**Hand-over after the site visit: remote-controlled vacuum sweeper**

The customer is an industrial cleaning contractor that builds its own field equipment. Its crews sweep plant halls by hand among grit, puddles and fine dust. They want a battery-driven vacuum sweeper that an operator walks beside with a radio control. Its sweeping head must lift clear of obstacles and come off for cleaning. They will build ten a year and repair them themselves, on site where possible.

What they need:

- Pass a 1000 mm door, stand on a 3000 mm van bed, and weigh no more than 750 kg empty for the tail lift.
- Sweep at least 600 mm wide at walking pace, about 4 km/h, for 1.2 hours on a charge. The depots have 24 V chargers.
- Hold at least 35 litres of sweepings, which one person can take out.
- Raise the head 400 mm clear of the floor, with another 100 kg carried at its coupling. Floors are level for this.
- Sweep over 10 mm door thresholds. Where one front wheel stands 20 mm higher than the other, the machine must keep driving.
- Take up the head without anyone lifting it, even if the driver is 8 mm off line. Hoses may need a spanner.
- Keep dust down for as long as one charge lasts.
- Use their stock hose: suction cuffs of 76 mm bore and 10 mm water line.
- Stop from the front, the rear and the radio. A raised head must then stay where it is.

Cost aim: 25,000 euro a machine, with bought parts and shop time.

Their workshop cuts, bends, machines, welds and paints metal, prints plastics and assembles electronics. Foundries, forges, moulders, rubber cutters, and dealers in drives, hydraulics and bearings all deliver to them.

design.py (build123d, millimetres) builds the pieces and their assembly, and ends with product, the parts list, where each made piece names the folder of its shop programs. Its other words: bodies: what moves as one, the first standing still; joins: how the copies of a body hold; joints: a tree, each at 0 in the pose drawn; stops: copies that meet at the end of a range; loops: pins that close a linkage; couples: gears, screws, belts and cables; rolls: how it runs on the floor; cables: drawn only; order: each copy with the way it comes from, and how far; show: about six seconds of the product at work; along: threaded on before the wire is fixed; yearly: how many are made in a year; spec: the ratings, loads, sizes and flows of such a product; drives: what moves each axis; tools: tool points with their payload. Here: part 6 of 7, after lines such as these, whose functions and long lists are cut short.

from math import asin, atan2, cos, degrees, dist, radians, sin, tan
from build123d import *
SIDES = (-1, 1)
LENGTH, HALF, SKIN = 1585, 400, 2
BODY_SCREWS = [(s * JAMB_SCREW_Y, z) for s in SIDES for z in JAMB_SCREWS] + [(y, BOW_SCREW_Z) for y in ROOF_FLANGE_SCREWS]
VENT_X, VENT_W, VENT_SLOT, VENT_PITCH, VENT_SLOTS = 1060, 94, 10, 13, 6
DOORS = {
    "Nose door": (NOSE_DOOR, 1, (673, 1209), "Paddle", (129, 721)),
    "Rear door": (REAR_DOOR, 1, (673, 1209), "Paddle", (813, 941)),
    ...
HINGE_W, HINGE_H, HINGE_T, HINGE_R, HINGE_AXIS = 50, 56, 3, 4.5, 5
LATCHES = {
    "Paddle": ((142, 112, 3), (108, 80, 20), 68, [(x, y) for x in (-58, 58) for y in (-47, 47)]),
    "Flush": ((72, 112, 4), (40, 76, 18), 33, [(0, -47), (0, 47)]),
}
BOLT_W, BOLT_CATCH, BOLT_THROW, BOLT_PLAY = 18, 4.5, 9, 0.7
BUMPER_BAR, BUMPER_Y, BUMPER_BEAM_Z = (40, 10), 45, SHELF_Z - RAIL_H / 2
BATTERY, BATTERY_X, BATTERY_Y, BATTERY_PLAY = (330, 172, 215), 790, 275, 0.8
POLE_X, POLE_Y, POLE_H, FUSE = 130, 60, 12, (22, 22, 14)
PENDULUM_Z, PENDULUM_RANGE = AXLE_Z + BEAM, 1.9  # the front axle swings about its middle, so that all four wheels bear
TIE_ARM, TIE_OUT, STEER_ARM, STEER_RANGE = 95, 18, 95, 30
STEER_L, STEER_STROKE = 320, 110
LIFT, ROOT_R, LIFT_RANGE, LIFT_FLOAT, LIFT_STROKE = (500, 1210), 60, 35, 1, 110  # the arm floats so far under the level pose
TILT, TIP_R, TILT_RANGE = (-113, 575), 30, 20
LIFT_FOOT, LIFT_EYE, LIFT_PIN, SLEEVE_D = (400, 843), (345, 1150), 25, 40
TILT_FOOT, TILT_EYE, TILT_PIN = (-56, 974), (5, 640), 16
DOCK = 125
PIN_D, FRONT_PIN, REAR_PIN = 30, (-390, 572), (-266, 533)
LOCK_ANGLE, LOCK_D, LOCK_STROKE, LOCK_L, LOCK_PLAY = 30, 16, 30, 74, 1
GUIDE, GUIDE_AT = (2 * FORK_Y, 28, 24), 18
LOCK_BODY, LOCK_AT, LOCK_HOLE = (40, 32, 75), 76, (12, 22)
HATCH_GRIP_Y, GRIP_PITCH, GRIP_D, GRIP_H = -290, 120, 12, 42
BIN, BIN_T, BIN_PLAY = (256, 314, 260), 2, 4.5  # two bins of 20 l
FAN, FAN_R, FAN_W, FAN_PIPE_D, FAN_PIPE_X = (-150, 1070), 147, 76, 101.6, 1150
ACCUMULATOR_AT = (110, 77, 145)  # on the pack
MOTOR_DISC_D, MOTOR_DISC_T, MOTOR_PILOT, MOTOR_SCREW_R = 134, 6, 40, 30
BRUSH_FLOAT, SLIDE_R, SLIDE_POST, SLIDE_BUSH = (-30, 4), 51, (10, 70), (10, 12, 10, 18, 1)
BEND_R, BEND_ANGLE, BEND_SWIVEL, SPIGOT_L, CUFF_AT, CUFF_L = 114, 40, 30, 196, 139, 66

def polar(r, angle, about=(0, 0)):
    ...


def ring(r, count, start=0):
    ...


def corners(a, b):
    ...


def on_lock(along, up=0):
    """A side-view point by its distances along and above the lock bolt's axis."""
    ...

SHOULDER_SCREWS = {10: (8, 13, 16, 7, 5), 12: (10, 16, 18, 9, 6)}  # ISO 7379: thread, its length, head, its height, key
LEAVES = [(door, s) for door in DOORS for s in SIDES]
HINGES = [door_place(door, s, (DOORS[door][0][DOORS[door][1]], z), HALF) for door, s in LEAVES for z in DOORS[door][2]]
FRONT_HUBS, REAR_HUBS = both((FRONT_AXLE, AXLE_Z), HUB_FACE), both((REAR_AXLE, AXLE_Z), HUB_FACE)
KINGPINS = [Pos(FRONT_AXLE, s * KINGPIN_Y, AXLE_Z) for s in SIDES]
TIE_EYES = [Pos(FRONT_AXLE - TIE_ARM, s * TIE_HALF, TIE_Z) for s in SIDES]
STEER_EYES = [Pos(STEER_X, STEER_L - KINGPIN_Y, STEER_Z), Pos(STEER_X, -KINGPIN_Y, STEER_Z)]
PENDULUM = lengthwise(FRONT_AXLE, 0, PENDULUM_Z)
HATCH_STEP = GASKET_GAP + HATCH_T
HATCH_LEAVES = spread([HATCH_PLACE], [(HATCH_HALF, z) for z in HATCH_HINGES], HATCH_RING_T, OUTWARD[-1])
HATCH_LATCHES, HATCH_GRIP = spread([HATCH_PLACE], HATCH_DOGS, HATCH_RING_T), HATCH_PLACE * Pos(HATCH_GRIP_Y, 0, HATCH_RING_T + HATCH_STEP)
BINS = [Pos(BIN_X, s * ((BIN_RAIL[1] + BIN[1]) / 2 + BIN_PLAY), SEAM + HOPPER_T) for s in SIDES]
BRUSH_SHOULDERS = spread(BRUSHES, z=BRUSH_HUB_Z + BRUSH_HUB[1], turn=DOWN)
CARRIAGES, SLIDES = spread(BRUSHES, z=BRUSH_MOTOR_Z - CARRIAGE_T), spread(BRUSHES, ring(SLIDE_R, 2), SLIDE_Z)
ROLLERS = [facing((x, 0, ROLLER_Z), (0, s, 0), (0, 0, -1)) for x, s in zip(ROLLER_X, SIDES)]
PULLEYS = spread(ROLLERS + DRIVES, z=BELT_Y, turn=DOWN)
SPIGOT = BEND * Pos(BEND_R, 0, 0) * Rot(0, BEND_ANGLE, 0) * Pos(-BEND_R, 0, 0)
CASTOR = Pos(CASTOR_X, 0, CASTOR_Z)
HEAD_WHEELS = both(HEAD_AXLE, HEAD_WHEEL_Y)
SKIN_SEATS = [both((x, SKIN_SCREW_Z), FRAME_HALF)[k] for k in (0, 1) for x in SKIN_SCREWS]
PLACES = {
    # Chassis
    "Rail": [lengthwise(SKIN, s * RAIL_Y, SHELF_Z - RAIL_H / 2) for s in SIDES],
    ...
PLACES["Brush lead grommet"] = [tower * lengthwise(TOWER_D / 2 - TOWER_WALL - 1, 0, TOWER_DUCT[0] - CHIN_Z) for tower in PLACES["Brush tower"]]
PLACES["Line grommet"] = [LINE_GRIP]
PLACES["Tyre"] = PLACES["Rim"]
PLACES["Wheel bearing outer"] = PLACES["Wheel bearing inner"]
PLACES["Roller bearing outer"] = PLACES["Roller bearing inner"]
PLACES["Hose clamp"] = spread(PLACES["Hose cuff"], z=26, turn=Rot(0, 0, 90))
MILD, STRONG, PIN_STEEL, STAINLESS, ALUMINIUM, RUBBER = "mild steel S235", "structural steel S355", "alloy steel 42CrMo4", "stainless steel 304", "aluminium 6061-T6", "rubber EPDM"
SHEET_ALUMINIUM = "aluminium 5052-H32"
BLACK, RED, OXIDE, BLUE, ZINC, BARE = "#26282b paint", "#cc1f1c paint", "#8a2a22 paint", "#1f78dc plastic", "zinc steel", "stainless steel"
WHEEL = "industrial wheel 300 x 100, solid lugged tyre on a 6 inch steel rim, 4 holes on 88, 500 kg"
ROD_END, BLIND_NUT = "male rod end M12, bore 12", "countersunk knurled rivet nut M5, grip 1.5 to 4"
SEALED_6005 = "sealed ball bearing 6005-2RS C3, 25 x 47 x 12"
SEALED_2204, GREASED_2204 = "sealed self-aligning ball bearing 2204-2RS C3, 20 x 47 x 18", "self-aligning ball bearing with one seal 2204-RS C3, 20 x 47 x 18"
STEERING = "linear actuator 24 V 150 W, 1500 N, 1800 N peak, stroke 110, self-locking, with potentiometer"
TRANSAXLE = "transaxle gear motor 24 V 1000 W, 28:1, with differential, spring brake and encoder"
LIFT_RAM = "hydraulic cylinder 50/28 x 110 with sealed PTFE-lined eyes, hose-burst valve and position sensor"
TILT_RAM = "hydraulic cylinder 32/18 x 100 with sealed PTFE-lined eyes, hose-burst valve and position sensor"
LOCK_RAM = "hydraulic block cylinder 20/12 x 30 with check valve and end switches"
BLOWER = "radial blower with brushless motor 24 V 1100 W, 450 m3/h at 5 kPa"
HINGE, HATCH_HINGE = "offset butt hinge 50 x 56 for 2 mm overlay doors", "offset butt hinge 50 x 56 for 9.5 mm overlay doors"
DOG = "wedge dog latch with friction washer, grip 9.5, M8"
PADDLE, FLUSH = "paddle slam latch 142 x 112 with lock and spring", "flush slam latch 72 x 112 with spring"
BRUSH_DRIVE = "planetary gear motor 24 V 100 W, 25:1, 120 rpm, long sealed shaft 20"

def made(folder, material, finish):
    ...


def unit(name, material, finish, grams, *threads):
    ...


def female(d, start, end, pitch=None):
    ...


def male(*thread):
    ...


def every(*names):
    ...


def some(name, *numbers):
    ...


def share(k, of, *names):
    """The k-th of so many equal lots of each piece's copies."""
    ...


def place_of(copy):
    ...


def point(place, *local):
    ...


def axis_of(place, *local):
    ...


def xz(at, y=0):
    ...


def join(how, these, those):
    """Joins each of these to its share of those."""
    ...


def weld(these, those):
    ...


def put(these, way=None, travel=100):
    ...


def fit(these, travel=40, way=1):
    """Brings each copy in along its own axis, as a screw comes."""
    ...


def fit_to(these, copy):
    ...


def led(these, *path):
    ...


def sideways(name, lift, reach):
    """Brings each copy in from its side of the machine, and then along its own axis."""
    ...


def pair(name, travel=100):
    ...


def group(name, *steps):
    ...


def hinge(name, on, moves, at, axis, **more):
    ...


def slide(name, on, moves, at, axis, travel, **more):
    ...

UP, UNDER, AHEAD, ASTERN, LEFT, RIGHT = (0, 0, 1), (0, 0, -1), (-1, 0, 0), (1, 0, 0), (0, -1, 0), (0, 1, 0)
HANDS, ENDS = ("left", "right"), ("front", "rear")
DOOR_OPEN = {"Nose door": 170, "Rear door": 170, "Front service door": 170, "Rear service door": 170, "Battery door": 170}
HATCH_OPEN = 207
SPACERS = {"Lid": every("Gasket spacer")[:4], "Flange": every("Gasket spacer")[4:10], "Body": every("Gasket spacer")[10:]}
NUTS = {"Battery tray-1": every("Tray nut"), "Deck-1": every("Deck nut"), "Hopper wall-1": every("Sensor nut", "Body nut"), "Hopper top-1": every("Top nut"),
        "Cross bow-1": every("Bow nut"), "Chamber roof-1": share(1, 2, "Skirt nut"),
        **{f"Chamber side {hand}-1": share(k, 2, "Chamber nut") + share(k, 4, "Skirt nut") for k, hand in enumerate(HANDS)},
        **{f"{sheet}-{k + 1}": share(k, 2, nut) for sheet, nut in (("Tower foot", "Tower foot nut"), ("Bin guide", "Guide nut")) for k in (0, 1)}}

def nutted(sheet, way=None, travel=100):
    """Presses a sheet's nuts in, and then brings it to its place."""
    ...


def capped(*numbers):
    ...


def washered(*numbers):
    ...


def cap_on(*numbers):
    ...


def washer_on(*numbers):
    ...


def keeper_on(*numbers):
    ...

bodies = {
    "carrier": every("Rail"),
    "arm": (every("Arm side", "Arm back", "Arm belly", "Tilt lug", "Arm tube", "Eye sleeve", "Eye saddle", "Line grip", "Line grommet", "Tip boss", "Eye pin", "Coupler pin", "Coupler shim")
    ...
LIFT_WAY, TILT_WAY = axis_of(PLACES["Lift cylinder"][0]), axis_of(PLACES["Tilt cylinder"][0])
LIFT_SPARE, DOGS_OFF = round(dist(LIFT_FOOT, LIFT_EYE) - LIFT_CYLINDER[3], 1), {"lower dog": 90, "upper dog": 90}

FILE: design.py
joints = [
    # The closed lift cylinder is the arm's down stop. The head is locked on before it is lifted, and lifted before it is tilted.
    hinge("lift", "carrier", "arm", xz(LIFT), RIGHT, range=[-LIFT_FLOAT, LIFT_RANGE], after={"dock": DOCK, "lock": LOCK_STROKE}),
    hinge("tilt", "arm", "coupler", xz(TILT), RIGHT, range=[-TILT_RANGE, TILT_RANGE], after={"dock": DOCK, "lock": LOCK_STROKE, "lift": LIFT_RANGE}),
    slide("lock", "coupler", "lock", xz(on_lock(GUIDE_AT)), axis_of(PLACES["Lock bolt"][0], 0, 0, -1), [0, LOCK_STROKE], after={"dock": DOCK}),
    slide("dock", "coupler", "head", xz(FRONT_PIN), ASTERN, [0, DOCK], comes_out=True),
    hinge("lift cylinder", "carrier", "lift cylinder", xz(LIFT_FOOT), RIGHT),
    slide("lift rod", "lift cylinder", "lift rod", xz(LIFT_EYE), LIFT_WAY, [-LIFT_SPARE, LIFT_STROKE - LIFT_SPARE]),
    hinge("tilt cylinder", "arm", "tilt cylinder", xz(TILT_FOOT), RIGHT),
    slide("tilt rod", "tilt cylinder", "tilt rod", xz(TILT_EYE), TILT_WAY, [-46.5, 53.5]),
    hinge("pendulum", "carrier", "front axle", point(PENDULUM), ASTERN, range=[-PENDULUM_RANGE, PENDULUM_RANGE], holds_by="load"),
    hinge("steer", "front axle", "left knuckle", point(KINGPINS[0]), UP, range=[-STEER_RANGE, STEER_RANGE]),
    hinge("right kingpin", "front axle", "right knuckle", point(KINGPINS[1]), UP),
    hinge("tie rod", "left knuckle", "tie rod", point(TIE_EYES[0]), UP),
    hinge("steering actuator", "front axle", "steering actuator", point(STEER_EYES[0]), UP),
    slide("steering rod", "steering actuator", "steering rod", point(STEER_EYES[1]), LEFT, [-STEER_STROKE / 2, STEER_STROKE / 2]),
    hinge("castor swivel", "head", "castor fork", point(CASTOR), UP),
    hinge("castor wheel", "castor fork", "castor wheel", point(PLACES["Castor wheel"][0]), LEFT),
    hinge("fan", "carrier", "impeller", [VENT_X, *FAN], ASTERN),
    *[hinge(dog, "carrier", dog, point(place, 0, 0, HATCH_STEP), AHEAD, range=[0, DOGS_OFF[dog]], holds_by=share(k, 2, "Hatch dog", "Dog spindle")) for k, (dog, place) in enumerate(zip(DOGS_OFF, HATCH_LATCHES))],
    hinge("hatch", "carrier", "hatch", point(HATCH_LEAVES[0], 0, 0, HATCH_STEP + HINGE_AXIS), UP, range=[0, HATCH_OPEN], after=DOGS_OFF),
    *[slide(f"{hand} bin", "carrier", f"{hand} bin", point(place), ASTERN, [0, BIN[0] + 20], comes_out=True, after={**DOGS_OFF, "hatch": HATCH_OPEN}) for hand, place in zip(HANDS, BINS)],
]
stops = [{"joint": "dock", "at": DOCK, "between": ["Front pin-1", "Jaw plate-1"]},
         *[{"joint": "pendulum", "at": s * PENDULUM_RANGE, "between": [stop, "Cradle cheek-1"]} for s, stop in zip(SIDES, every("Axle stop"))]]
for k, hand in enumerate(HANDS):
    bodies[f"{hand} knuckle"] = (share(k, 2, "Track arm", "Knuckle cheek", "Stub axle", "Kingpin", "Hub spacer", "Wheel bearing inner", "Axle washer", "Axle nut", "Rod end ball") + washered(k + 1) + some("Pin keeper", k + 6)
                                 + (["Knuckle ear-1", "Shoulder screw-2"] if k else ["Steering lever-1", "Shoulder screw-1", "Shoulder screw-4"]))
    bodies[f"front {hand} wheel"] = share(k, 2, "Front hub", "Wheel bearing outer") + share(k, 4, "Rim", "Tyre", "Wheel bolt")
    bodies[f"rear {hand} wheel"] = share(k, 2, "Rear hub", "Half shaft") + share(k + 2, 4, "Rim", "Tyre", "Wheel bolt") + some("Axle key", k + 1) + capped(k + 6)
    bodies[f"{hand} carriage"] = share(k, 2, "Brush carriage", "Slide sleeve", "Slide bush", "Brush motor", "Brush motor screw")
    bodies[f"{hand} brush"] = share(k, 2, "Brush shaft", "Brush hub", "Disc brush", "Brush screw") + some("Key", k + 1) + capped(k + 8)
    bodies[f"{ENDS[k]} roller"] = share(k, 2, "Roller shaft", "Roller brush", "Roller screw") + share(k, 2, "Roller bearing inner", "Idler bearing inner") + share(k, 4, "Pulley", "Set screw") + some("Key", k + 3)
    bodies[f"{ENDS[k]} roller drive"] = share(k, 2, "Roller motor shaft") + share(k + 2, 4, "Pulley", "Set screw") + some("Key", k + 5)
    bodies[f"{hand} bin"] = share(k, 2, "Bin", "Bin end", "Bin grip")
    bodies[f"{hand} head wheel"] = share(k, 2, "Head wheel", "Head tread")
    # The floor carries a disc brush; it sinks to its stop when the head is lifted.
    joints += [slide(f"{hand} carriage", "head", f"{hand} carriage", point(SLIDES[2 * k]), UP, list(BRUSH_FLOAT), holds_by="load", after={"dock": DOCK, "lock": LOCK_STROKE, "lift": LIFT_RANGE})]
    stops += [{"joint": f"{hand} carriage", "at": at, "between": [f"Slide bush-{4 * k + n + 1}", stop]} for n, (at, stop) in enumerate(zip(BRUSH_FLOAT, (f"Motor disc-{k + 1}", f"Slide post-{2 * k + 1}")))]
    joints += [hinge(name, on, name, point(place), axis) for name, on, place, axis in (
        (f"front {hand} wheel", f"{hand} knuckle", FRONT_HUBS[k], LEFT), (f"rear {hand} wheel", "carrier", REAR_HUBS[k], LEFT), (f"{hand} brush", f"{hand} carriage", BRUSH_SHOULDERS[k], (UNDER, UP)[k]),
        (f"{ENDS[k]} roller", "head", ROLLERS[k], (LEFT, RIGHT)[k]), (f"{ENDS[k]} roller drive", "head", PULLEYS[k + 2], (LEFT, RIGHT)[k]), (f"{hand} head wheel", "head", HEAD_WHEELS[k], LEFT))]
door_steps = []
for k, (door, s) in enumerate(LEAVES):
    name, kind, out = f"{HANDS[s > 0]} {door.lower()}", DOORS[door][3], (0, s, 0)
    n, lot = (k, 4) if kind == "Paddle" else (k - 4, 6)
    leaf, latch, bolt = f"{door}-{k % 2 + 1}", f"{kind} latch-{n + 1}", f"{kind} latch bolt-{n + 1}"
    ribs = share(n, lot, "Door rib") if kind == "Paddle" else []
    nuts = share(k, len(LEAVES), "Door leaf nut") + (share(n, lot, "Paddle latch nut") if kind == "Paddle" else [])
    fixings = share(n, lot, "Paddle latch screw" if kind == "Paddle" else "Flush latch nut")
    NUTS.setdefault(f"{'Upper' if kind == 'Paddle' else 'Lower'} side {HANDS[s > 0]}-1", []).extend(share(k, len(LEAVES), "Body leaf nut"))
    NUTS[leaf] = nuts
    bodies[name] = [leaf, latch, *ribs, *nuts, *fixings, *share(k, len(LEAVES), "Door leaf", "Door leaf screw")]
    bodies[f"{name} bolt"] = [bolt]
    joints += [hinge(name, "carrier", name, point(HINGES[2 * k], 0, 0, SKIN + HINGE_AXIS), axis_of(HINGES[2 * k], 0, -1, 0), range=[0, DOOR_OPEN[door]], after={f"{name} bolt": BOLT_THROW}),
               slide(f"{name} bolt", name, f"{name} bolt", point(place_of(bolt), 0, 0, -9), axis_of(place_of(bolt), -1, 0, 0), [0, BOLT_THROW], holds_by=[bolt, latch])]  # the latch's own spring keeps its bolt out
    door_steps += group(name, put([leaf]), *[put(ribs, (0, -s, 0), 30)] * bool(ribs), fit(nuts, 10), put([latch, bolt], out, 30), fit(fixings, 12))
    door_steps += led(f"@{name}", axis_of(place_of(bolt), -BOLT_CATCH - 0.5, 0, 0), (0, 60 * s, 0))
    for h in (2 * k + 1, 2 * k + 2):
        door_steps += put([f"Body leaf-{h}", f"Door leaf-{h}"], out, 30)
door_steps += fit("Body leaf screw", 12) + fit("Door leaf screw", 12)

# Carbon steel is MIG welded, stainless steel and aluminium TIG welded; the seams of hopper, bins, nozzle, riser and elbow run all round, and are airtight. The beads are left off
# Cut edges are deburred. Screws in tapped holes and clinch nuts are set with medium thread locker, the threads that carry water with sealant.
joins = [
    *weld("Axle post", "Rail"), *weld("Axle pad", "Axle post"), *weld("Battery tray", "Rail"), *weld("Tray kerb", "Battery tray"), *weld("Edge bar", "Battery tray"),
    *weld("Cradle tie", "Rail"), *[seam for cheek in every("Cradle cheek") for seam in weld([cheek], every("Rail", "Cradle tie"))],
    *weld("Bumper beam", every("Rail", "Bumper bar")), *weld("Tower web", every("Tower", "Deck", "Tower tie")),
    *weld(every("Deck dam", "Vent collar", "Roof cleat"), "Deck"), *weld("Relief ramp", every("Deck", "Front panel", "Relief cheek")), *weld("Relief cheek", "Deck"),
    *weld("Pin keeper", ["Tower boss-2", "Foot sleeve-2", "Eye sleeve-2", "Tilt lug-2", "Coupler fork-2", "Steering lever-1", "Knuckle ear-1", "Cradle cheek-1"]),
    *weld("Shelf", "Rail"), *weld("Shelf", "Battery tray"), *weld("Post", "Shelf"), *weld("Panel post", "Shelf"), *weld("Top rail", some("Post", 1, 2, 3, 4, 5, 6)),
    *weld("Cross tube", some("Top rail", 1)), *weld("Cross tube", some("Top rail", 2)), *weld(some("Cross tube", 3, 4), some("Post", 7, 8)), *weld(some("Cross tube", 5, 6, 5, 6, 3, 4), "Panel post"),
    *weld("Deck", "Top rail"), *weld("Deck", "Cross tube"), *weld("Front panel", some("Post", 1, 4)), *weld("Rear panel", some("Post", 2, 5)), *weld("Front panel", "Rail"), *weld("Rear panel", "Rail"),
    *weld("Tower", "Deck"), *weld("Tower tie", "Tower"), *weld("Tower boss", "Tower"), *weld("Foot sleeve", "Tower"), *weld("Foot saddle", every("Tower", "Foot sleeve")), *weld("Conduit bracket", some("Tower", 2)),
    *weld("Axle beam", every("Axle stop", "Kingpin block", "Actuator lug")), *weld("Actuator boss", "Actuator lug"), *weld("Track arm", "Knuckle cheek"), *weld(every("Steering lever", "Knuckle ear"), "Knuckle cheek"), *weld("Stub axle", "Knuckle cheek"),
    *join("press", "Kingpin bush", "Kingpin block"), *join("press", "Wheel bearing outer", "Front hub"), *join("press", "Pivot bush", every("Arm tube", "Arm tube", "Jaw boss")),
    *weld("Arm back", "Arm side"), *weld("Arm belly", "Arm side"), *weld("Tilt lug", "Arm back"), *weld("Tilt lug", "Arm belly"), *weld("Arm tube", "Arm side"), *weld("Eye sleeve", "Arm side"), *weld("Tip boss", "Arm side"),
    *weld("Eye saddle", every("Arm side", "Eye sleeve")), *weld("Line grip", "Arm back"),
    *weld("Jaw boss", "Jaw plate"), *weld("Coupler bridge", "Jaw plate"), *weld("Coupler fork", "Coupler bridge"), *weld("Lock guide", "Coupler fork"),
    *weld("Hopper shell", every("Hopper floor", "Hopper wall", "Hopper top", "Hatch ring")), *weld("Hopper wall", every("Hopper floor", "Hopper top", "Inlet spigot", "Fan pipe", "Baffle", "Splitter")), *weld("Lid ring", "Hopper top"), *weld("Bin rail", "Hopper floor"),
    *weld("Filter shield", every("Hopper wall", "Baffle")), *weld("Pressure tap", "Fan pipe"), *weld("Bin grip", "Bin"), *join("glue", "Body gasket", "Hopper wall"),
    *[seam for post in ("Door post", "Rear jamb") for seam in weld(post, every("Upper side left", "Upper side right")) + weld(post, "Roof bow")], *weld("Roof flange", "Roof"), *weld("Scoop weir", every("Roof", "Scoop side")),
    *weld("Roof bow", every("Upper side left", "Upper side right")), *weld("Scoop side", "Roof"), *weld("Scoop top", "Scoop side"), *weld("Scoop top", "Roof"), *weld("Door rib", every("Nose door", "Rear door")),
    *weld(every("Chamber roof"), every("Chamber side left", "Chamber side right", "Spray lance")), *weld("Head axle", every("Chamber side left", "Chamber side right")),
    *weld("Hood", every("Chamber side left", "Chamber side right", "Side hoop", "Tower foot", "Brush tower", "Roof pad", "Handle socket", "Ear web")), *weld("Riser flange", "Riser"),
    *weld("Tower foot", every("Chamber side left", "Chamber side right")), *weld("Brush tower", "Tower foot"), *weld("Tower cap", "Brush tower"),
    *weld(every("Coupling ear", "Handle gusset"), "Roof pad"), *weld("Handle gusset", "Handle socket"), *weld("Ear web", "Coupling ear"), *weld("Ear boss", "Coupling ear"), *weld("Front pin", "Coupling ear"), *weld("Rear pin", "Coupling ear"),
    *[pressed for sheet, nuts in NUTS.items() for pressed in join("press", nuts, [sheet])],
    *join("crimp", every("Rivet nut")[:len(SKIN_SEATS)], "Top rail"),  # rivet nuts fold behind the wall
    *join("crimp", every("Rivet nut")[len(SKIN_SEATS):], some("Panel post", 1, 2, 4, 3, 6, 5)),
    *weld("Weld stud", "Hopper floor"), *join("press", every("Filter stud", "Shaker stud"), "Hopper wall"), *join("press", "Junction stud", "Chamber roof"),
    *weld("Nozzle cheek", "Chamber roof"), *weld("Nozzle lid", every("Chamber roof", "Nozzle cheek")), *weld("Nozzle front", every("Chamber roof", "Nozzle cheek", "Nozzle lid", "Riser")),
    *weld("Nozzle wing", "Chamber roof"), *weld("Nozzle wing", every("Chamber side left", "Chamber side right")),
    *weld("Head beam", every("Hood", "Side hoop")), *weld("Tail bar", every("Hood", "Chamber side left", "Chamber side right")),
    *weld("Slide sleeve", "Brush carriage"), *join("press", "Slide bush", "Slide sleeve"), *weld("Nose skid", "Nose plate"),
    *weld("Belt guard", "Head cover"), *weld("Knob boss", "Handle socket"), *weld("Jack lug", every("Chamber side left", "Chamber side right")),
    *weld("Castor bracket", every("Nose plate", "Castor boss")), *weld("Bin end", "Bin"), *weld("Board cover", every("Cover front", "Cover back")),
    *join("glue", every("Hatch gasket", "Lid gasket", "Outlet gasket"), every("Hatch ring", "Lid ring", "Fan housing")), *join("glue", "Battery pad", "Battery strap"),  # self-adhesive foam
    *join("glue", some("Battery spacer", 1, 3, 4, 6), "Battery strap"), *join("glue", some("Battery spacer", 2, 5), some("Battery", 1, 4)), *join("glue", "Slot trim", "Roof"),
    *join("press", "Fan sleeve", "Fan pipe"), *join("clamp", "Sleeve clamp", "Fan sleeve"),
    *weld("Bearing boss", "Bearing plate"), *join("press", "Roller bearing outer", "Bearing boss"), *join("press", "Idler bearing outer", "Idler housing"), *join("press", "Roller bearing inner", "Roller shaft"),
    *weld("Weld bend", every("Elbow flange", "Hose spigot")), *join("press", "Hose cuff", every("Hose spigot", "Inlet spigot")), *join("clamp", "Hose clamp", "Hose cuff"),
    *join("press", "Handle plug", "Handle"),
]


def knuckle_steps(k):
    out, hand = (0, SIDES[k], 0), HANDS[k]
    return (group(f"{hand} knuckle", put(share(k, 2, "Knuckle cheek")), put(share(k, 2, "Stub axle"), out, 30), put(share(k, 2, "Track arm"), UNDER, 30), put(every(("Steering lever", "Knuckle ear")[k]), UP, 30), keeper_on(k + 6))
            + put(f"@{hand} knuckle", out, 100) + fit(share(k, 2, "Kingpin"), 110) + washer_on(k + 1)
            + group(f"{hand} hub", put(share(k, 2, "Front hub")), fit(some("Wheel bearing inner", 2 * k + 1) + some("Wheel bearing outer", 2 * k + 1), 20, -1), fit(share(k, 2, "Hub spacer"), 70),
                    fit(some("Wheel bearing inner", 2 * k + 2) + some("Wheel bearing outer", 2 * k + 2), 20))
            + put(f"@{hand} hub", out, 110))


def battery_steps(k):
    s, strap, (front, rear), spacers = SIDES[k], f"{HANDS[k]} strap", share(k, 2, "Battery")[::-SIDES[k]], share(k, 2, "Battery spacer")
    return (put([front], (0, s, 0), 260) + put(spacers[1:2], ASTERN, 20) + put([rear], (0, s, 0), 260)
            + group(strap, put(share(k, 2, "Battery strap")), put(share(k, 2, "Battery pad"), UNDER, 230), fit(spacers[::2], 20)) + led(f"@{strap}", (0, 0, 16), (0, 190 * s, 0))
            + led(share(k, 2, "Battery fuse"), (0, 0, 12), (0, 100 * s, 0)))


def brush_steps(k):
    name = f"{HANDS[k]} brush drive"
    return (group(name, put(share(k, 2, "Brush carriage")), put(share(k, 2, "Slide sleeve"), UP, 20), fit(share(k, 2, "Slide bush"), 15), put(share(k, 2, "Brush motor", "Brush shaft"), UP, 120),
                  fit(share(k, 2, "Brush motor screw"), 90), put(share(k, 2, "Motor disc"), UNDER, 50), fit(share(k, 2, "Slide post"), 260), put(some("Key", k + 1), ASTERN, 10))
            + put(f"@{name}", UNDER, 320))


def roller_steps(k):
    out, back, end = (0, SIDES[k], 0), (0, -SIDES[k], 0), ENDS[k]
    bearing = lambda kind: share(k, 2, f"{kind} bearing inner", f"{kind} bearing outer")
    return ([step for bar, screw in zip(share(k, 2, "Nut bar"), share(k, 2, "Nut bar screw")) for step in fit([bar], 15) + fit([screw], 120)]
            + put(share(k, 2, "Roller brush"), UNDER, 240) + put(share(k, 2, "Roller shaft"), out, 660) + fit(share(k, 2, "Roller screw"), 130)
            + group(f"{end} idler", put(share(k, 2, "Idler housing")), put(bearing("Idler"), out, 30), fit(share(k, 2, "Grease nipple"), 15)) + put(f"@{end} idler", back, 130)
            + group(f"{end} bearing plate", put(share(k, 2, "Bearing plate")), put(share(k, 2, "Bearing boss"), out, 20), put(bearing("Roller"), back, 30)) + put(f"@{end} bearing plate", out, 130)
            + fit(share(k, 2, "Idler screw", "Bearing plate screw"), 120) + put(some("Key", k + 3), UNDER, 10) + put(share(k, 4, "Pulley"), out, 90) + fit(share(k, 4, "Set screw"), 15)
            + group(f"{end} roller drive", put(share(k, 2, "Roller motor", "Roller motor shaft")), put(share(k, 2, "Drive plate"), out, 90), fit(share(k, 2, "Roller motor screw"), 20),
                    put(some("Key", k + 5), UNDER, 10), put(share(k + 2, 4, "Pulley"), out, 50), fit(share(k + 2, 4, "Set screw"), 15))
            + put(f"@{end} roller drive", out, 200) + fit(share(k, 2, "Drive plate screw"), 120) + [{"put": share(k, 2, "Belt"), "in_place": "wound"}]  # the belt is hung on before the drive plate is jacked up
            + group(f"{end} jack", put(share(k, 2, "Jack screw")), fit(share(k, 2, "Jack nut"), 45, -1)) + put(f"@{end} jack", UNDER, 45))


# Each weldment is bored, tapped and painted or passivated before anything is screwed to it, or a bush pressed in.
order = [
    # The welded chassis
    *nutted("Battery tray-1"), *put("Tray kerb", UP, 300), *put("Edge bar", UNDER), *put("Rail", UP), *put("Axle post", UNDER), *put("Axle pad", UNDER), *put("Cradle tie", UNDER), *put("Cradle cheek", UNDER),
    *put("Bumper beam", AHEAD), *put("Bumper bar", AHEAD), *put("Shelf", UP),
    *put("Post", UP), *put("Panel post", UP), *put("Top rail", UP), *put("Cross tube", UP), *put("Front panel", AHEAD), *put("Rear panel", ASTERN), *put("Relief ramp", UP), *put("Relief cheek", UP),
    *nutted("Deck-1", UP), *put("Deck dam", UP), *put(some("Vent collar", 1), UP), *put(some("Vent collar", 2), UP), *put("Roof cleat", UP),
    *put("Tower", UP), *put("Tower tie", ASTERN), *put("Tower web", ASTERN, 60), *put("Foot saddle", AHEAD), *pair("Tower boss"), *pair("Foot sleeve", 150), *put("Conduit bracket", RIGHT), *keeper_on(1, 2, 8), *fit("Rivet nut", 15),
    *fit(every("Lead gland", "Traction gland"), 15), *fit(every("Lead gland nut", "Traction gland nut"), 80),
    # Running gear
    *group("front axle", put("Axle beam"), put("Kingpin block", UP), put("Axle stop", UP), put("Actuator lug", ASTERN), put("Actuator boss", UP), fit("Kingpin bush", 30),
           knuckle_steps(0), knuckle_steps(1), fit("Axle washer"), fit("Axle nut"),
           group("tie rod", put("Tie rod"), *[group(f"{hand} rod end", put(share(k, 2, "Rod end", "Rod end ball")), fit(share(k, 2, "Rod end nut"), 30, -1)) + put(f"@{hand} rod end", (0, SIDES[k], 0), 30)
                                               for k, hand in enumerate(HANDS)]), led("@tie rod", (0, 0, 3), (-150, 0, 0)), put(every("Steering actuator", "Steering rod"), UP), fit("Shoulder screw")),
    *put("@front axle", UNDER, 200), *fit("Pendulum pin", 100), *washer_on(3), *fit("Buffer"),
    *group("rear axle", put(every("Transaxle", "Half shaft")), *[put([key], axis_of(place_of(key), 1, 0, 0), 10) for key in every("Axle key")], fit("Rear hub", 60), cap_on(6, 7)),
    *put("@rear axle", UNDER, 200), *fit("Axle bolt"),
    *[step for k in range(4) for step in fit(share(k, 4, "Rim", "Tyre"), 150)], *fit("Wheel bolt", 70),
    # Supply and controls
    *put("Shelf grommet", UP, 15), *put("Deck grommet", UP, 15), *fit("Tower grommet", 15),
    *battery_steps(0), *battery_steps(1), *put("Shelf plug", UP, 15),
    *pair("Battery bar"), *fit("Strap screw"), *sideways("Battery bar screw", 20, 60),
    *group("control panel", put("Control panel"), fit("Board spacer", 10), fit("Control board", 20), fit("Board screw", 10), fit("Cable entry"),
           group("board cover", put("Board cover"), fit(every("Cover front", "Cover back"), 60, -1)), put("@board cover", LEFT, 70), fit("Cover screw", 10), fit("Contactor unit"), fit(share(0, 5, "Unit screw"), 10)),
    *group("traction panel", put(some("Drive panel", 1)), fit(every("Traction driver", "Fan driver")), fit(share(1, 5, "Unit screw") + share(2, 5, "Unit screw"), 10)),
    *group("head panel", put(some("Drive panel", 2)), fit(every("Radio receiver", "DC motor driver")), fit(share(3, 5, "Unit screw") + share(4, 5, "Unit screw"), 10)),
    *put("@control panel", LEFT, 280), *put("@traction panel", RIGHT, 280), *put("@head panel", RIGHT, 280), *fit("Panel screw", 280),
    *fit(["Stop button-1", *every("Key switch", "Charging socket")], 60), *fit(some("Panel nut", 1, 2, 3), 55), *fit("Conduit socket"), *fit("Conduit nut"),
    # Arm and coupler
    *group("arm", put("Arm back"), put("Line grip", (0.8, 0, -0.6)), put("Tilt lug", (0.8, 0, -0.6)), put("Arm belly", (0.8, 0, -0.6)), pair("Arm side"), put("Eye saddle", UNDER),
           put("Arm tube", RIGHT, 260), pair("Eye sleeve", 110), pair("Tip boss", 40), keeper_on(3, 4), fit(some("Pivot bush", 1, 2)), fit("Line grommet", 12, -1),
           group("coupler", put("Coupler bridge"), fit_to("Coupler fork", "Coupler bridge-1"), put("Lock guide", AHEAD), pair("Jaw plate"), pair("Jaw boss", 40), keeper_on(5), fit(some("Pivot bush", 3, 4)),
                 group("lock", put(every("Lock cylinder", "Lock rod")), fit("Lock bolt", 20, -1)), put("@lock", axis_of(PLACES["Lock bolt"][0]), 170), fit("Lock screw")),
           put("@coupler", UNDER, 200), put("Coupler shim", UNDER, 90), fit("Coupler pin", 70), cap_on(4, 5), put(every("Tilt cylinder", "Tilt rod"), (1, 0, -0.1), 120),
           *[led([pin], (0, 65, 0), (120, 0, -40)) for pin in every("Tilt cylinder pin")], put("Pin clip", ASTERN, 25),
           put(every("Lift cylinder", "Lift rod"), UNDER), fit("Eye pin", 240), cap_on(3)),
    *led("@arm", (-60, 0, 0), (-600, 0, 300)), *fit("Arm pin", 330), *fit("Foot pin", 290), *cap_on(1, 2),
    *put(every("Hydraulic pack", "Water tank", "Water pump"), UP, 40), *led(some("Deck screw", 2, 4), (0, 0, 20), (0, 120, 0)), *fit(some("Deck screw", 1, 3) + every("Deck screw")[4:], 20), *fit("Accumulator"),
    # Hopper and fan
    *group("hopper", nutted("Hopper wall-1"), fit(every("Filter stud", "Shaker stud"), 20, -1), put("Inlet spigot", AHEAD), put("Fan pipe", AHEAD), fit("Pressure tap"),
           put("Baffle", ASTERN), put("Filter shield", UNDER, 180), put("Splitter", ASTERN), put("Hopper floor", UNDER), put("Bin rail", UP), fit("Weld stud"),
           put("Hopper shell", ASTERN, 300), nutted("Hopper top-1", UP),
           put("Lid ring", UP), put("Hatch ring", ASTERN), fit("Top screw", 15),
           *[group(f"{hand} bin guide", put(share(k, 2, "Bin guide")), fit(share(k, 2, "Guide nut"), 10)) + led(f"@{hand} bin guide", (0, -80 * SIDES[k], 0), (280, 0, 0)) for k, hand in enumerate(HANDS)],
           fit("Guide bolt", 20), led("Filter", (20, 0, 0), (0, 8, -35), (280, 0, 0)), fit("Filter nut", 280), fit("Pressure sensor"), fit("Shaker"), fit("Shaker nut")),
    *put("@hopper", UP), *fit("Hopper screw", 20), *sideways("Hopper nut", 60, 140),
    *[step for k, hand in enumerate(HANDS) for step in group(f"{hand} bin", put(share(k, 2, "Bin")), put(share(k, 2, "Bin end"), UP, 300), put(share(k, 2, "Bin grip"), UP)) + put(f"@{hand} bin", ASTERN, 280)],
    *fit("Hatch gasket"), *group("hatch", put("Hatch"), fit("Hatch grip"), fit("Grip screw")), *put("@hatch", ASTERN), *[step for k in (0, 1) for step in fit(share(k, 2, "Ring leaf", "Hatch leaf"))],
    *fit(every("Ring leaf screw", "Hatch leaf screw"), 12), *[step for k in (0, 1) for step in fit(share(k, 2, "Dog spindle", "Hatch dog"))],
    *fit("Lid gasket"), *fit(SPACERS["Lid"]), *fit("Lid"), *fit("Lid screw"),
    *group("fan sleeve", put("Fan sleeve"), fit(some("Sleeve clamp", 1), 25, -1), fit(some("Sleeve clamp", 2), 25)), *put("@fan sleeve", AHEAD, 40),
    *group("inlet cuff", put(some("Hose cuff", 2)), fit(some("Hose clamp", 2), 60)), *put("@inlet cuff", AHEAD, 70),
    *put("Fan leg", LEFT, 600), *fit("Stand screw", 20), *led(every("Fan housing", "Fan impeller"), (-40, 0, 0), (0, 0, 400)), *fit("Fan screw", 25), *led("Fan nut", (0, 0, -20), (-200, 0, 0), (0, 0, 500)), *fit("Outlet gasket"),
    # Bodywork
    *[step for k, hand in enumerate(HANDS) for step in nutted(f"Lower side {hand}-1", (0, SIDES[k], 0), 60)], *fit("Skin screw", 20), *fit("Sill screw", 15),
    *put("Body gasket", UP, 720), *fit(SPACERS["Body"], 15),
    *[step for k, hand in enumerate(HANDS) for step in group(f"{hand} wall", put(f"Upper side {hand}"), *[put(share(k, 2, name), (0, -SIDES[k], 0)) for name in ("Roof bow", "Door post", "Rear jamb")],
                                                             fit(NUTS[f"Upper side {hand}-1"], 10), fit(share(k, 2, "Door post nut"), 15)) + led(f"@{hand} wall", (-2, 0, 0), (0, 100 * SIDES[k], 0))],
    *fit("Wall screw", 20), *group("cross bow", put("Cross bow"), fit("Bow nut", 10)), *led("@cross bow", (-55, 0, 0), (0, 0, -60), (0, -850, 0)),
    *[step for screw, s in zip(every("Bow screw"), SIDES) for step in led([screw], (-20, 0, 0), (0, -60 * s, 0), (0, 0, 60))],
    *group("roof", put("Roof"), put("Roof flange", UNDER), put("Scoop side", UP), put("Scoop weir", UP), put("Scoop top", UP), put(every("Hose trim", "Conduit trim", "Slot trim"), (-0.8, 0, 0.6), 20),
           fit(["Stop button-2", "Antenna-1"], 60), fit(some("Panel nut", 4, 5), 55)), *led("@roof", (-2, 0, 0), (0, 0, 760)), *fit("Roof screw", 15),
    *[step for screw, (y, _) in zip(every("Body screw"), BODY_SCREWS) for step in led([screw], (-60, 0, 0), (0, 0, -35), (0, HALF if y > 0 else -HALF, 0))], *door_steps,
    # The sweeping head
    *group("head", nutted("Chamber roof-1"), led("Junction stud", (0, 0, -20), (60, 0, 0), (0, 0, -230)), put("Nozzle cheek", UP), put("Nozzle lid", UP), fit("Nozzle front"), put("Riser", UP),
           nutted("Chamber side left-1", LEFT), nutted("Chamber side right-1", RIGHT), put("Nozzle wing", UNDER, 240), put("Tail bar", UP),
           pair("Jack lug"), put("Head axle", RIGHT, 700), put("Spray lance", AHEAD), nutted("Tower foot-1", UNDER), nutted("Tower foot-2", UNDER),
           group("hood", put("Hood"), put("Head beam", UNDER)), put("@hood", UP, 420), pair("Side hoop"), put("Brush tower", UP, 220), put("Tower cap", UP), put("Riser flange", UP), put("Roof pad", UP),
           group("ears", put("Ear web"), pair("Coupling ear"), put("Rear pin", RIGHT, 200), put("Front pin", RIGHT, 240), pair("Ear boss", 40)), put("@ears", UP),
           put("Handle gusset", UP), put("Handle socket", ASTERN), fit("Knob boss"), fit("Pin collar"), fit("Collar bolt"),
           *[led([copy], axis_of(place_of(copy), 0, 0, 15), (0, -SIDES[k] * 90, 0), (0, 0, -200)) for k, copy in enumerate(every("Brush lead grommet"))],
           led("Junction box", (0, 0, 14), (70, 90, 0), (0, 240, 0)), led("Junction nut", (0, 0, 15), (70, 90, 0), (0, 200, 0)), fit("Water coupling"), fit("Spray nozzle", 110),
           *[led([skirt], (0, 0, -60)) for skirt in every("Skirt", "Front flap")], put("Skirt strip", UNDER, 60), fit("Skirt screw", 20),
           group("castor", put("Castor bracket"), put("Nose plate", AHEAD), pair("Nose skid"), put("Castor boss", UP),
                 group("castor with nut", put(every("Castor stem", "Castor fork", "Castor wheel")), put("Castor nut", UP, 50)), put("@castor with nut", UNDER, 70)),
           put("@castor", UNDER, 200), fit("Nose screw", 80), fit(every("Nose nut")[:4], 15),
           *[led([nut], (-25, 0, 0), (0, 45 * s, 0), (0, 0, -150)) for nut, s in zip(every("Nose nut")[4:], SIDES)],
           brush_steps(0), brush_steps(1), fit("Motor disc screw"), put("Brush hub", UNDER, 40), put("Disc brush", UNDER, 40), fit("Brush screw"), cap_on(8, 9),
           roller_steps(0), put("Drive tie", RIGHT, 640), roller_steps(1), fit("Drive tie screw", 120),
           *[group(f"{hand} cover", put(share(k, 2, "Head cover")), *[fit([half], 20, -1) for half in share(k, 2, "Belt guard")]) + put(f"@{hand} cover", (0, SIDES[k], 0), 120) for k, hand in enumerate(HANDS)],
           fit("Head cover screw", 15), *[fit(share(k, 2, "Head wheel", "Head tread"), 50) for k in (0, 1)], cap_on(10, 11),
           put("Flange gasket", UP), fit(SPACERS["Flange"]), group("elbow", put("Weld bend"), put("Elbow flange", UNDER), fit("Hose spigot")), put("@elbow", UP), *[led([bolt], (0, 0, 18), (*polar(60, BEND_SWIVEL + (90 if 0 < k < 4 else -90)), 0)) for k, bolt in enumerate(every("Flange bolt"))],
           group("head cuff", put(some("Hose cuff", 1)), fit(some("Hose clamp", 1), 60)), put("@head cuff", axis_of(SPIGOT), 70), group("handle", put("Handle"), put("Handle plug", UNDER, 20)), put("@handle", UP, 140), fit("Handle knob")),
    *put("@head", AHEAD, 200),
]

PIECES = {
    "Rail": made("rail", MILD, BLACK),
    "Axle post": made("axle_post", MILD, BLACK),
    "Axle pad": made("axle_pad", MILD, BLACK),
    "Battery tray": made("battery_tray", MILD, BLACK),
    "Tray kerb": made("tray_kerb", MILD, BLACK),
    "Edge bar": made("edge_bar", MILD, BLACK),
    "Tray nut": {"bought": "CLINCH M6"},
    "Cradle cheek": made("cradle_cheek", STRONG, BLACK),
    "Cradle tie": made("cradle_tie", MILD, BLACK),
    "Bumper beam": made("bumper_beam", MILD, BLACK),
    "Bumper bar": made("bumper_bar", STRONG, BLACK),
    "Buffer": unit("rubber buffer 50 x 60, 70 Shore A, on a steel plate with stud M10 x 10", "rubber", "black rubber", 175, male(10, 0, -BUMPER_BAR[1])),
    "Shelf": made("shelf", MILD, BLACK),
    "Post": made("post", MILD, BLACK),
    "Panel post": made("panel_post", MILD, BLACK),
    "Top rail": made("top_rail", MILD, BLACK),
    "Cross tube": made("cross_tube", MILD, BLACK),
    "Deck": made("deck", MILD, BLACK),
    "Deck nut": {"bought": "CLINCH M6"},
    "Deck dam": made("deck_dam", MILD, BLACK),
    "Vent collar": made("vent_collar", MILD, BLACK),
    "Roof cleat": made("roof_cleat", MILD, BLACK),
    "Relief ramp": made("relief_ramp", MILD, BLACK),
    "Relief cheek": made("relief_cheek", MILD, BLACK),
    "Rivet nut": unit(BLIND_NUT, "steel", ZINC, 1.7, female(5, -6, -12)),
    "Front panel": made("front_panel", MILD, BLACK),
    "Rear panel": made("rear_panel", MILD, BLACK),
    "Tower": made("tower", MILD, RED),
    "Tower tie": made("tower_tie", MILD, RED),
    "Tower web": made("tower_web", MILD, RED),
    "Tower boss": made("tower_boss", MILD, RED),
    "Foot sleeve": made("foot_sleeve", MILD, RED),
    "Foot saddle": made("foot_saddle", MILD, RED),
    "Conduit bracket": made("conduit_bracket", MILD, BLACK),
    "Pin keeper": made("pin_keeper", MILD, RED),
    "Axle beam": made("axle_beam", STRONG, OXIDE),
    "Axle stop": made("axle_stop", STRONG, OXIDE),
    "Actuator lug": made("actuator_lug", STRONG, OXIDE),
    "Actuator boss": made("actuator_boss", STRONG, OXIDE),
    "Axle bolt": {"bought": "ISO4017 M10x20", "finish": BARE},
    "Kingpin block": made("kingpin_block", STRONG, OXIDE),
    "Kingpin bush": unit("flanged PTFE-lined bronze bush 20 x 23 x 21.5, flange 30", "phosphor bronze", "bronze", 22),
    "Track arm": made("track_arm", STRONG, OXIDE),
    "Steering lever": made("steering_lever", STRONG, OXIDE),
    "Knuckle ear": made("knuckle_ear", STRONG, OXIDE),
    "Knuckle cheek": made("knuckle_cheek", STRONG, OXIDE),
    "Stub axle": made("stub_axle", STRONG, OXIDE),
    "Kingpin": made("kingpin", PIN_STEEL, ZINC),
    "Pendulum pin": made("pendulum_pin", PIN_STEEL, ZINC),
    "Front hub": made("front_hub", STRONG, OXIDE),
    "Hub spacer": made("hub_spacer", MILD, ZINC),
    "Wheel bearing inner": unit(SEALED_6005, "bearing steel 100Cr6", "steel", 25),
    "Axle washer": unit("heavy hardened washer DIN 6340, 17 x 35 x 5", "steel", ZINC, 29),
    "Axle nut": {"bought": "ISO7040 M16"},
    "Tie rod": made("tie_rod", MILD, BLACK),
    "Rod end": unit(ROD_END, "steel", ZINC, 65, male(12, (21, 0, 0), (54, 0, 0))),
    "Rod end ball": unit(ROD_END, "steel", "chrome", 25),
    "Rod end nut": {"bought": "ISO4035 M12"},
    "Shoulder screw": unit("shoulder screw ISO 7379 12 x 16, M10", "steel", "blackened steel", 36, male(10, 0, -16)),
    "Steering actuator": unit(STEERING, "aluminium", "dark grey paint", 1700),
    "Steering rod": unit(STEERING, "stainless steel", BARE, 350),
    "Transaxle": unit(TRANSAXLE, "aluminium", "dark grey paint", 23000),
    "Half shaft": unit(TRANSAXLE, "steel", "steel", 380, female(8, 43.5, 27.5)),
    "Rear hub": made("rear_hub", STRONG, OXIDE),
    "Rim": unit(WHEEL, "steel", "#c4c6c8 paint", 1900),
    "Wheel bolt": {"bought": "ISO4017 M10x16", "finish": BARE},
    "Axle key": unit("parallel key DIN6885 A 6 x 6 x 36", "steel C45", "steel", 10),
    "Key": unit("parallel key DIN6885 A 6 x 6 x 20", "steel C45", "steel", 5),
    "Pin cap": made("pin_cap", MILD, ZINC),
    "Cap screw": {"bought": "ISO4017 M8x16", "finish": BARE},
    "Pin washer": unit("large washer ISO 7093 M8", "steel", ZINC, 6),
    "Pin screw": {"bought": "ISO4017 M8x16", "finish": BARE},

    "Battery": unit("AGM traction battery 12 V 100 Ah, M8 terminals", "ABS", "dark grey plastic", 29500, *[female(8, (x, -POLE_Y, BATTERY[2] + POLE_H), (x, -POLE_Y, BATTERY[2])) for x in (-POLE_X, POLE_X)]),
    "Battery fuse": unit("battery terminal fuse 125 A 58 V with holder and insulating cap, M8", "PA6-GF30", "red plastic", 60, male(8, 0, -10)),
    "Battery strap": made("battery_strap", MILD, BLACK),
    "Battery pad": made("battery_pad", "foam", "black rubber"),
    "Battery spacer": made("battery_spacer", "foam", "black rubber"),
    "Strap screw": {"bought": "ISO7380 M6x10", "finish": BARE},
    "Battery bar": made("battery_bar", MILD, BLACK),
    "Battery bar screw": {"bought": "ISO7380 M6x16", "finish": BARE},
    "Control panel": made("control_panel", ALUMINIUM, "aluminium"),
    "Drive panel": made("drive_panel", ALUMINIUM, "aluminium"),
    "Panel screw": {"bought": "ISO7380 M5x20", "finish": BARE},
    "Board spacer": unit("hexagon standoff M3 x 8, male-female", "brass", "brass", 2, male(3, 0, -5), female(3, 8, 2)),
    "Control board": made("control_board", "FR4", "green plastic"),
    "Board screw": {"bought": "ISO7380 M3x6", "finish": BARE},
    "Board cover": made("board_cover", MILD, ZINC),
    "Cover front": made("cover_front", MILD, ZINC),
    "Cover back": made("cover_back", MILD, ZINC),
    "Cable entry": unit("split rubber cable entry 94 x 24 for nine leads", RUBBER, "black rubber", 20),
    "Cover screw": {"bought": "ISO7380 M5x8", "finish": BARE},
    "Contactor unit": unit("main contactor 24 V 200 A with battery isolator, bus bars and branch fuses of 100, 63, 63, 50, 30, 7.5 and 3 A", "PA6-GF30", "black plastic", 1400),
    "Traction driver": unit("traction motor driver 24 V 150 A with brake output, encoder input and CAN", "aluminium", "aluminium", 1300),
    "Fan driver": unit("brushless motor driver 24 V 70 A with CAN", "aluminium", "aluminium", 1200),
    "Radio receiver": unit("radio remote control receiver 24 V with safety stop relay, antenna socket and CAN", "ABS", "yellow plastic", 450),
    "DC motor driver": unit("DC motor driver 24 V, 2 x 40 A and 3 x 15 A, with current limits and CAN", "aluminium", "aluminium", 1200),
    "Unit screw": {"bought": "ISO7380 M5x10", "finish": BARE},
    "Stop button": unit("emergency stop button 22 mm, 2 NC, 24 V 6 A", "PA6", "red plastic", 70, male(22, 0, -16, 1.5)),
    "Key switch": unit("key switch 22 mm, 24 V 10 A", "PA6", "black plastic", 70, male(22, 0, -16, 1.5)),
    "Charging socket": unit("charging socket with cap, 22 mm, 24 V 30 A, with a 2 A pilot contact that the plug opens", "PA6", "black plastic", 55, male(22, 0, -16, 1.5)),
    "Antenna": unit("puck antenna 2.4 GHz with seal, 22 mm", "ABS", "black plastic", 60, male(22, 0, -16, 1.5)),
    "Panel nut": unit("panel nut M22 x 1.5", "PA6", "black plastic", 3, female(22, 0, 6, 1.5)),
    "Shelf grommet": unit("rubber grommet 80 x 1.5", "rubber", "black rubber", 16),
    "Lead gland": unit("cable gland M16 x 1.5, IP68, for leads of 5 to 10", "PA6", "grey plastic", 6, male(16, 0, -9, 1.5)),
    "Lead gland nut": unit("gland lock nut M16 x 1.5", "PA6", "grey plastic", 1, female(16, 0, 5, 1.5)),
    "Traction gland": unit("cable gland M32 x 1.5, IP68, for leads of 15 to 21", "PA6", "grey plastic", 22, male(32, 0, -9, 1.5)),
    "Traction gland nut": unit("gland lock nut M32 x 1.5", "PA6", "grey plastic", 3, female(32, 0, 5, 1.5)),
    "Shelf plug": unit("rubber blanking plug 28 x 1.5", "rubber", "black rubber", 7),
    "Deck grommet": unit("rubber grommet 80 x 2.5", "rubber", "black rubber", 17),
    "Tower grommet": unit("rubber grommet 80 x 4", "rubber", "black rubber", 19),
    "Conduit socket": unit("keyed 8-pole socket and plug 40 A with conduit fitting NW48, M40", "PA6", "black plastic", 260, male(40, 0, -20, 1.5)),
    "Conduit nut": unit("lock nut M40 x 1.5", "PA6", "black plastic", 8, female(40, 0, 7, 1.5)),
    "Hydraulic pack": unit("hydraulic power pack 24 V 800 W, 100 bar, relief 120 bar, 2 l tank, with motor relay, three leak-free solenoid valves with flow controls, and a float valve with reducing valve",
                           "steel", "dark grey paint", 16000, female(18, ACCUMULATOR_AT, (*ACCUMULATOR_AT[:2], ACCUMULATOR_AT[2] - 14), 1.5)),
    "Water tank": unit("water tank 15 l with vented cap and two outlets, each with a strainer that reaches its floor", "HDPE", "white plastic", 1400),
    "Water pump": unit("diaphragm pump 24 V 30 W, 4 bar, with bypass", "PA6", "black plastic", 700),
    "Accumulator": unit("diaphragm accumulator 0.32 l, 160 bar, charged to 22 bar, M18 x 1.5", "steel", "black paint", 1400, male(18, 0, -12, 1.5)),
    "Deck screw": {"bought": "ISO7380 M6x12", "finish": BARE},
    "Arm side": made("arm_side", STRONG, RED),
    "Arm back": made("arm_back", STRONG, RED),
    "Arm belly": made("arm_belly", STRONG, RED),
    "Tilt lug": made("tilt_lug", STRONG, RED),
    "Arm tube": made("arm_tube", STRONG, RED),
    "Eye sleeve": made("eye_sleeve", STRONG, RED),
    "Eye saddle": made("eye_saddle", STRONG, RED),
    "Line grip": made("line_grip", STRONG, RED),
    "Tip boss": made("tip_boss", STRONG, RED),
    "Pivot bush": unit("flanged PTFE-lined bronze bush 30 x 34 x 26, flange 42", "phosphor bronze", "bronze", 52),
    "Arm pin": made("arm_pin", PIN_STEEL, ZINC),
    "Foot pin": made("foot_pin", PIN_STEEL, ZINC),
    "Eye pin": made("eye_pin", PIN_STEEL, ZINC),
    "Lift cylinder": unit(LIFT_RAM, "steel", "black paint", 3300),
    "Lift rod": unit(LIFT_RAM, "steel", "chrome", 1900),
    "Tilt cylinder": unit(TILT_RAM, "steel", RED, 1400),
    "Tilt rod": unit(TILT_RAM, "steel", "chrome", 700),
    "Tilt cylinder pin": made("tilt_cylinder_pin", PIN_STEEL, ZINC),
    "Pin clip": {"bought": "DIN6799 12"},
    "Jaw plate": made("jaw_plate", STRONG, RED),
    "Jaw boss": made("jaw_boss", STRONG, RED),
    "Coupler pin": made("coupler_pin", PIN_STEEL, ZINC),
    "Coupler shim": unit("pack of shim washers DIN 988 30 x 42, made up to suit the weldments, 2 thick", "steel", "steel", 11),
    "Coupler fork": made("coupler_fork", STRONG, RED),
    "Coupler bridge": made("coupler_bridge", STRONG, RED),
    "Lock guide": made("lock_guide", STRONG, RED),
    "Lock bolt": made("lock_bolt", PIN_STEEL, ZINC),
    "Lock cylinder": unit(LOCK_RAM, "steel", RED, 600, *[female(6, (x, -16, 37.5 + z), (x, -6, 37.5 + z)) for x, z in corners(*LOCK_HOLE)]),
    "Lock rod": unit(LOCK_RAM, "steel", "chrome", 80, male(8, 0, -12)),
    "Lock screw": {"bought": "ISO7380 M6x25", "finish": BARE},
    "Hopper floor": made("hopper_floor", STAINLESS, BARE),
    "Hopper shell": made("hopper_shell", STAINLESS, BARE),
    "Hopper wall": made("hopper_wall", STAINLESS, BARE),
    "Hopper top": made("hopper_top", STAINLESS, BARE),
    "Inlet spigot": made("inlet_spigot", STAINLESS, BARE),
    "Fan pipe": made("fan_pipe", STAINLESS, BARE),
    "Pressure tap": made("pressure_tap", STAINLESS, BARE),
    "Baffle": made("baffle", STAINLESS, BARE),
    "Filter shield": made("filter_shield", STAINLESS, BARE),
    "Splitter": made("splitter", STAINLESS, BARE),
    "Hatch ring": made("hatch_ring", STAINLESS, BARE),
    "Hatch gasket": made("hatch_gasket", "foam", "black rubber"),
    "Hatch": made("hatch", ALUMINIUM, "aluminium"),
    "Ring leaf": unit(HATCH_HINGE, "stainless steel", "chrome", 55),
    "Hatch leaf": unit(HATCH_HINGE, "stainless steel", "chrome", 36),
    "Ring leaf screw": {"bought": "ISO7380 M4x8", "finish": BARE},
    "Hatch leaf screw": {"bought": "ISO7380 M4x8", "finish": BARE},
    "Dog spindle": unit(DOG, "stainless steel", BARE, 35, male(8, 0, -5)),
    "Hatch dog": unit(DOG, "stainless steel", BARE, 120),
    "Hatch grip": unit("bow handle 120, M6", "aluminium", "aluminium", 55, *[female(6, (0, s * GRIP_PITCH / 2, 0), (0, s * GRIP_PITCH / 2, 14)) for s in SIDES]),
    "Grip screw": {"bought": "ISO7380 M6x16", "finish": BARE},
    "Bin": made("bin", SHEET_ALUMINIUM, "aluminium"),
    "Bin rail": made("bin_rail", STAINLESS, BARE),
    "Bin end": made("bin_end", SHEET_ALUMINIUM, "aluminium"),
    "Bin grip": made("bin_grip", ALUMINIUM, "aluminium"),
    "Bin guide": made("bin_guide", SHEET_ALUMINIUM, "aluminium"),
    "Guide nut": {"bought": "CLINCH M6"},
    "Guide bolt": {"bought": "ISO4017 M6x12", "finish": BARE},
    "Top nut": {"bought": "CLINCH M5"},
    "Top screw": {"bought": "ISO7380 M5x8", "finish": BARE},
    "Gasket spacer": unit("spacer ring 10 x 6.4 x 3.5", STAINLESS, BARE, 1.3),
    "Lid ring": made("lid_ring", STAINLESS, BARE),
    "Lid gasket": made("lid_gasket", "foam", "black rubber"),
    "Lid": made("lid", STAINLESS, BARE),
    "Lid screw": {"bought": "ISO7380 M6x16", "finish": BARE},
    "Hopper screw": {"bought": "ISO7380 M6x10", "finish": BARE},
    "Filter": unit("pleated water-repellent polyester filter cartridge 324 x 220, PTFE-coated, 4 m2, with flange seal", "polyester", "white plastic", 2600),
    "Weld stud": unit("weld stud M6 x 12", STAINLESS, BARE, 2.5, male(6, 0, 12)),
    "Filter stud": {"bought": "STUD M6x15", "finish": BARE},
    "Hopper nut": {"bought": "ISO7040 M6", "finish": BARE},
    "Filter nut": {"bought": "ISO7040 M6", "finish": BARE},
    "Shaker": unit("vibration motor 24 V 30 W, 3000 rpm, 200 N", "aluminium", "grey paint", 900),
    "Shaker stud": {"bought": "STUD M6x15", "finish": BARE},
    "Shaker nut": {"bought": "ISO7040 M6", "finish": BARE},
    "Sensor nut": {"bought": "CLINCH M5"},
    "Pressure sensor": unit("differential pressure sensor 5 V, 0 to 5 kPa, ports M5 with sealing ring and sinter filter, and 6 mm barb", "stainless steel", BARE, 85, male(5, 0, -6)),
    "Fan leg": made("fan_leg", MILD, BLACK),
    "Stand screw": {"bought": "ISO7380 M6x10", "finish": BARE},
    "Fan housing": unit(BLOWER, "aluminium", "aluminium", 9500),
    "Fan impeller": unit(BLOWER, "aluminium", "aluminium", 900),
    "Fan screw": {"bought": "ISO7380 M6x20", "finish": BARE},
    "Fan nut": {"bought": "ISO7040 M6", "finish": BARE},
    "Fan sleeve": unit("rubber duct sleeve, bore 101, 70 long", RUBBER, "black rubber", 110),
    "Sleeve clamp": unit("worm-drive hose clamp 100 to 120, band 12", STAINLESS, BARE, 40),
    "Outlet gasket": made("outlet_gasket", "foam", "black rubber"),
    "Lower side left": made("lower_side_left", MILD, BLACK),
    "Lower side right": made("lower_side_right", MILD, BLACK),
    "Skin screw": {"bought": "ISO7380 M5x16", "finish": "black steel"},
    "Sill screw": {"bought": "ISO7380 M5x10", "finish": "black steel"},
    "Upper side left": made("upper_side_left", MILD, RED),
    "Upper side right": made("upper_side_right", MILD, RED),
    "Wall screw": {"bought": "ISO7380 M6x10", "finish": BARE},
    "Roof bow": made("roof_bow", MILD, RED),
    "Door post": made("door_post", MILD, RED),
    "Door post nut": unit(BLIND_NUT, "steel", ZINC, 1.7, female(5, -6, -12)),
    "Cross bow": made("cross_bow", MILD, RED),
    "Bow nut": {"bought": "CLINCH M5"},
    "Bow screw": {"bought": "ISO7380 M5x16", "finish": BARE},
    "Rear jamb": made("rear_jamb", MILD, RED),
    "Roof flange": made("roof_flange", MILD, RED),
    "Body gasket": made("body_gasket", "foam", "black rubber"),
    "Body nut": {"bought": "CLINCH M6"},
    "Body screw": {"bought": "ISO7380 M6x16", "finish": BARE},
    "Roof": made("roof", MILD, RED),
    "Hose trim": unit("rubber edge trim for 2 mm sheet, 425 long", RUBBER, "black rubber", 14),
    "Conduit trim": unit("rubber edge trim for 2 mm sheet, 255 long", RUBBER, "black rubber", 8),
    "Slot trim": unit("self-adhesive rubber strip 12 x 2, 1100 long", RUBBER, "dark grey rubber", 30),
    "Roof screw": {"bought": "ISO7380 M5x8", "finish": RED},
    "Scoop top": made("scoop_top", MILD, RED),
    "Scoop side": made("scoop_side", MILD, RED),
    "Scoop weir": made("scoop_weir", MILD, RED),
    "Nose door": made("nose_door", MILD, RED),
    "Rear door": made("rear_door", MILD, RED),
    "Front service door": made("front_service_door", MILD, BLACK),
    "Rear service door": made("rear_service_door", MILD, BLACK),
    "Battery door": made("battery_door", MILD, BLACK),
    "Door rib": made("door_rib", MILD, RED),
    "Body leaf": unit(HINGE, "stainless steel", "chrome", 42),
    "Door leaf": unit(HINGE, "stainless steel", "chrome", 36),
    "Body leaf nut": {"bought": "CLINCH M4"},
    "Door leaf nut": {"bought": "CLINCH M4"},
    "Paddle latch nut": {"bought": "CLINCH M4"},
    "Body leaf screw": {"bought": "ISO7380 M4x8", "finish": BARE},
    "Door leaf screw": {"bought": "ISO7380 M4x8", "finish": BARE},
    "Paddle latch": unit(PADDLE, "stainless steel", "chrome", 330),
    "Paddle latch bolt": unit(PADDLE, "stainless steel", BARE, 140),
    "Flush latch": unit(FLUSH, "zinc", "#c9c9c4 paint", 190, *[male(4, (x, y, 0), (x, y, -8)) for x, y in LATCHES["Flush"][3]]),
    "Flush latch bolt": unit(FLUSH, "zinc", "#77756f paint", 60),
    "Paddle latch screw": {"bought": "ISO7380 M4x8", "finish": BARE},
    "Flush latch nut": {"bought": "ISO10511 M4"},
    "Chamber roof": made("chamber_roof", STAINLESS, BARE),
    "Chamber side left": made("chamber_side_left", STAINLESS, BARE),
    "Chamber side right": made("chamber_side_right", STAINLESS, BARE),
    "Chamber nut": {"bought": "CLINCH M6"},
    "Skirt nut": {"bought": "CLINCH M5"},
    "Nut bar": made("nut_bar", STAINLESS, BARE),
    "Nut bar screw": {"bought": "ISO7380 M6x10", "finish": BARE},
    "Nozzle lid": made("nozzle_lid", STAINLESS, BARE),
    "Nozzle cheek": made("nozzle_cheek", STAINLESS, BARE),
    "Nozzle front": made("nozzle_front", STAINLESS, BARE),
    "Nozzle wing": made("nozzle_wing", STAINLESS, BARE),
    "Head axle": made("head_axle", STAINLESS, BARE),
    "Riser": made("riser", STAINLESS, BARE),
    "Riser flange": made("riser_flange", STAINLESS, BARE),
    "Spray lance": made("spray_lance", STAINLESS, BARE),
    "Hood": made("hood", STAINLESS, BARE),
    "Head beam": made("head_beam", STAINLESS, BARE),
    "Tail bar": made("tail_bar", STAINLESS, BARE),
    "Side hoop": made("side_hoop", STAINLESS, BARE),
    "Tower foot": made("tower_foot", STAINLESS, BARE),
    "Tower foot nut": {"bought": "CLINCH M6"},
    "Brush tower": made("brush_tower", STAINLESS, BARE),
    "Tower cap": unit("butt-weld pipe cap 133 x 3", STAINLESS, BARE, 730),
    "Roof pad": made("roof_pad", STAINLESS, BARE),
    "Coupling ear": made("coupling_ear", STAINLESS, BARE),
    "Ear web": made("ear_web", STAINLESS, BARE),
    "Ear boss": made("ear_boss", STAINLESS, BARE),
    "Front pin": made("front_pin", STAINLESS, BARE),
    "Rear pin": made("rear_pin", STAINLESS, BARE),
    "Pin collar": made("pin_collar", STAINLESS, BARE),
    "Collar bolt": {"bought": "ISO4017 M16x35", "finish": BARE},
    "Handle gusset": made("handle_gusset", STAINLESS, BARE),
    "Handle socket": made("handle_socket", STAINLESS, BARE),
    "Knob boss": made("knob_boss", STAINLESS, BARE),
    "Handle": made("handle", STAINLESS, BARE),
    "Handle plug": unit("soft ribbed plug for tube 30 x 2", "TPE", "black rubber", 5),
    "Handle knob": unit("star knob DIN 6336 40, M8 x 20", "PA6", "black plastic", 32, male(8, 0, -20)),
    "Head cover": made("head_cover", STAINLESS, BARE),
    "Belt guard": made("belt_guard", STAINLESS, BARE),
    "Head cover screw": {"bought": "ISO7380 M5x8", "finish": BARE},
    "Motor disc": made("motor_disc", STAINLESS, BARE),
    "Motor disc screw": {"bought": "ISO7380 M6x16", "finish": BARE},
    "Brush carriage": made("brush_carriage", STAINLESS, BARE),
    "Slide sleeve": made("slide_sleeve", STAINLESS, BARE),
    "Slide bush": unit("flanged dry-running polymer bush 10 x 12 x 10, flange 18", "POM", "grey plastic", 0.7),
    "Slide post": unit("shoulder screw ISO 7379 10 x 70, M8, A2", STAINLESS, BARE, 58, male(8, 0, -SHOULDER_SCREWS[10][1])),
    "Brush motor": unit(BRUSH_DRIVE, "steel", "black paint", 3200, *[female(6, (x, y, 0), (x, y, 12)) for x, y in ring(MOTOR_SCREW_R, 4, 45)]),
    "Brush motor screw": {"bought": "ISO7380 M6x12", "finish": BARE},
    "Brush shaft": unit(BRUSH_DRIVE, "stainless steel", BARE, 375, female(8, 27.5, 11.5)),
    "Brush hub": made("brush_hub", ALUMINIUM, "aluminium"),
    "Disc brush": unit("disc brush 215, polypropylene bristles", "PP", "#1c1d22 plastic", 480),
    "Brush screw": {"bought": "ISO7380 M6x25", "finish": BARE},
    "Roller shaft": made("roller_shaft", STAINLESS, BARE),
    "Roller brush": unit("roller brush 220 x 494, eight rows, bore 25", "PP", "#1c1d22 plastic", 1700),
    "Roller screw": {"bought": "ISO7380 M6x30", "finish": BARE},
    "Roller bearing inner": unit(SEALED_2204, "bearing steel 100Cr6", "steel", 40),
    "Idler bearing inner": unit(GREASED_2204, "bearing steel 100Cr6", "steel", 40),
    "Idler bearing outer": unit(GREASED_2204, "bearing steel 100Cr6", "steel", 100),
    "Bearing plate": made("bearing_plate", STAINLESS, BARE),
    "Bearing boss": made("bearing_boss", STAINLESS, BARE),
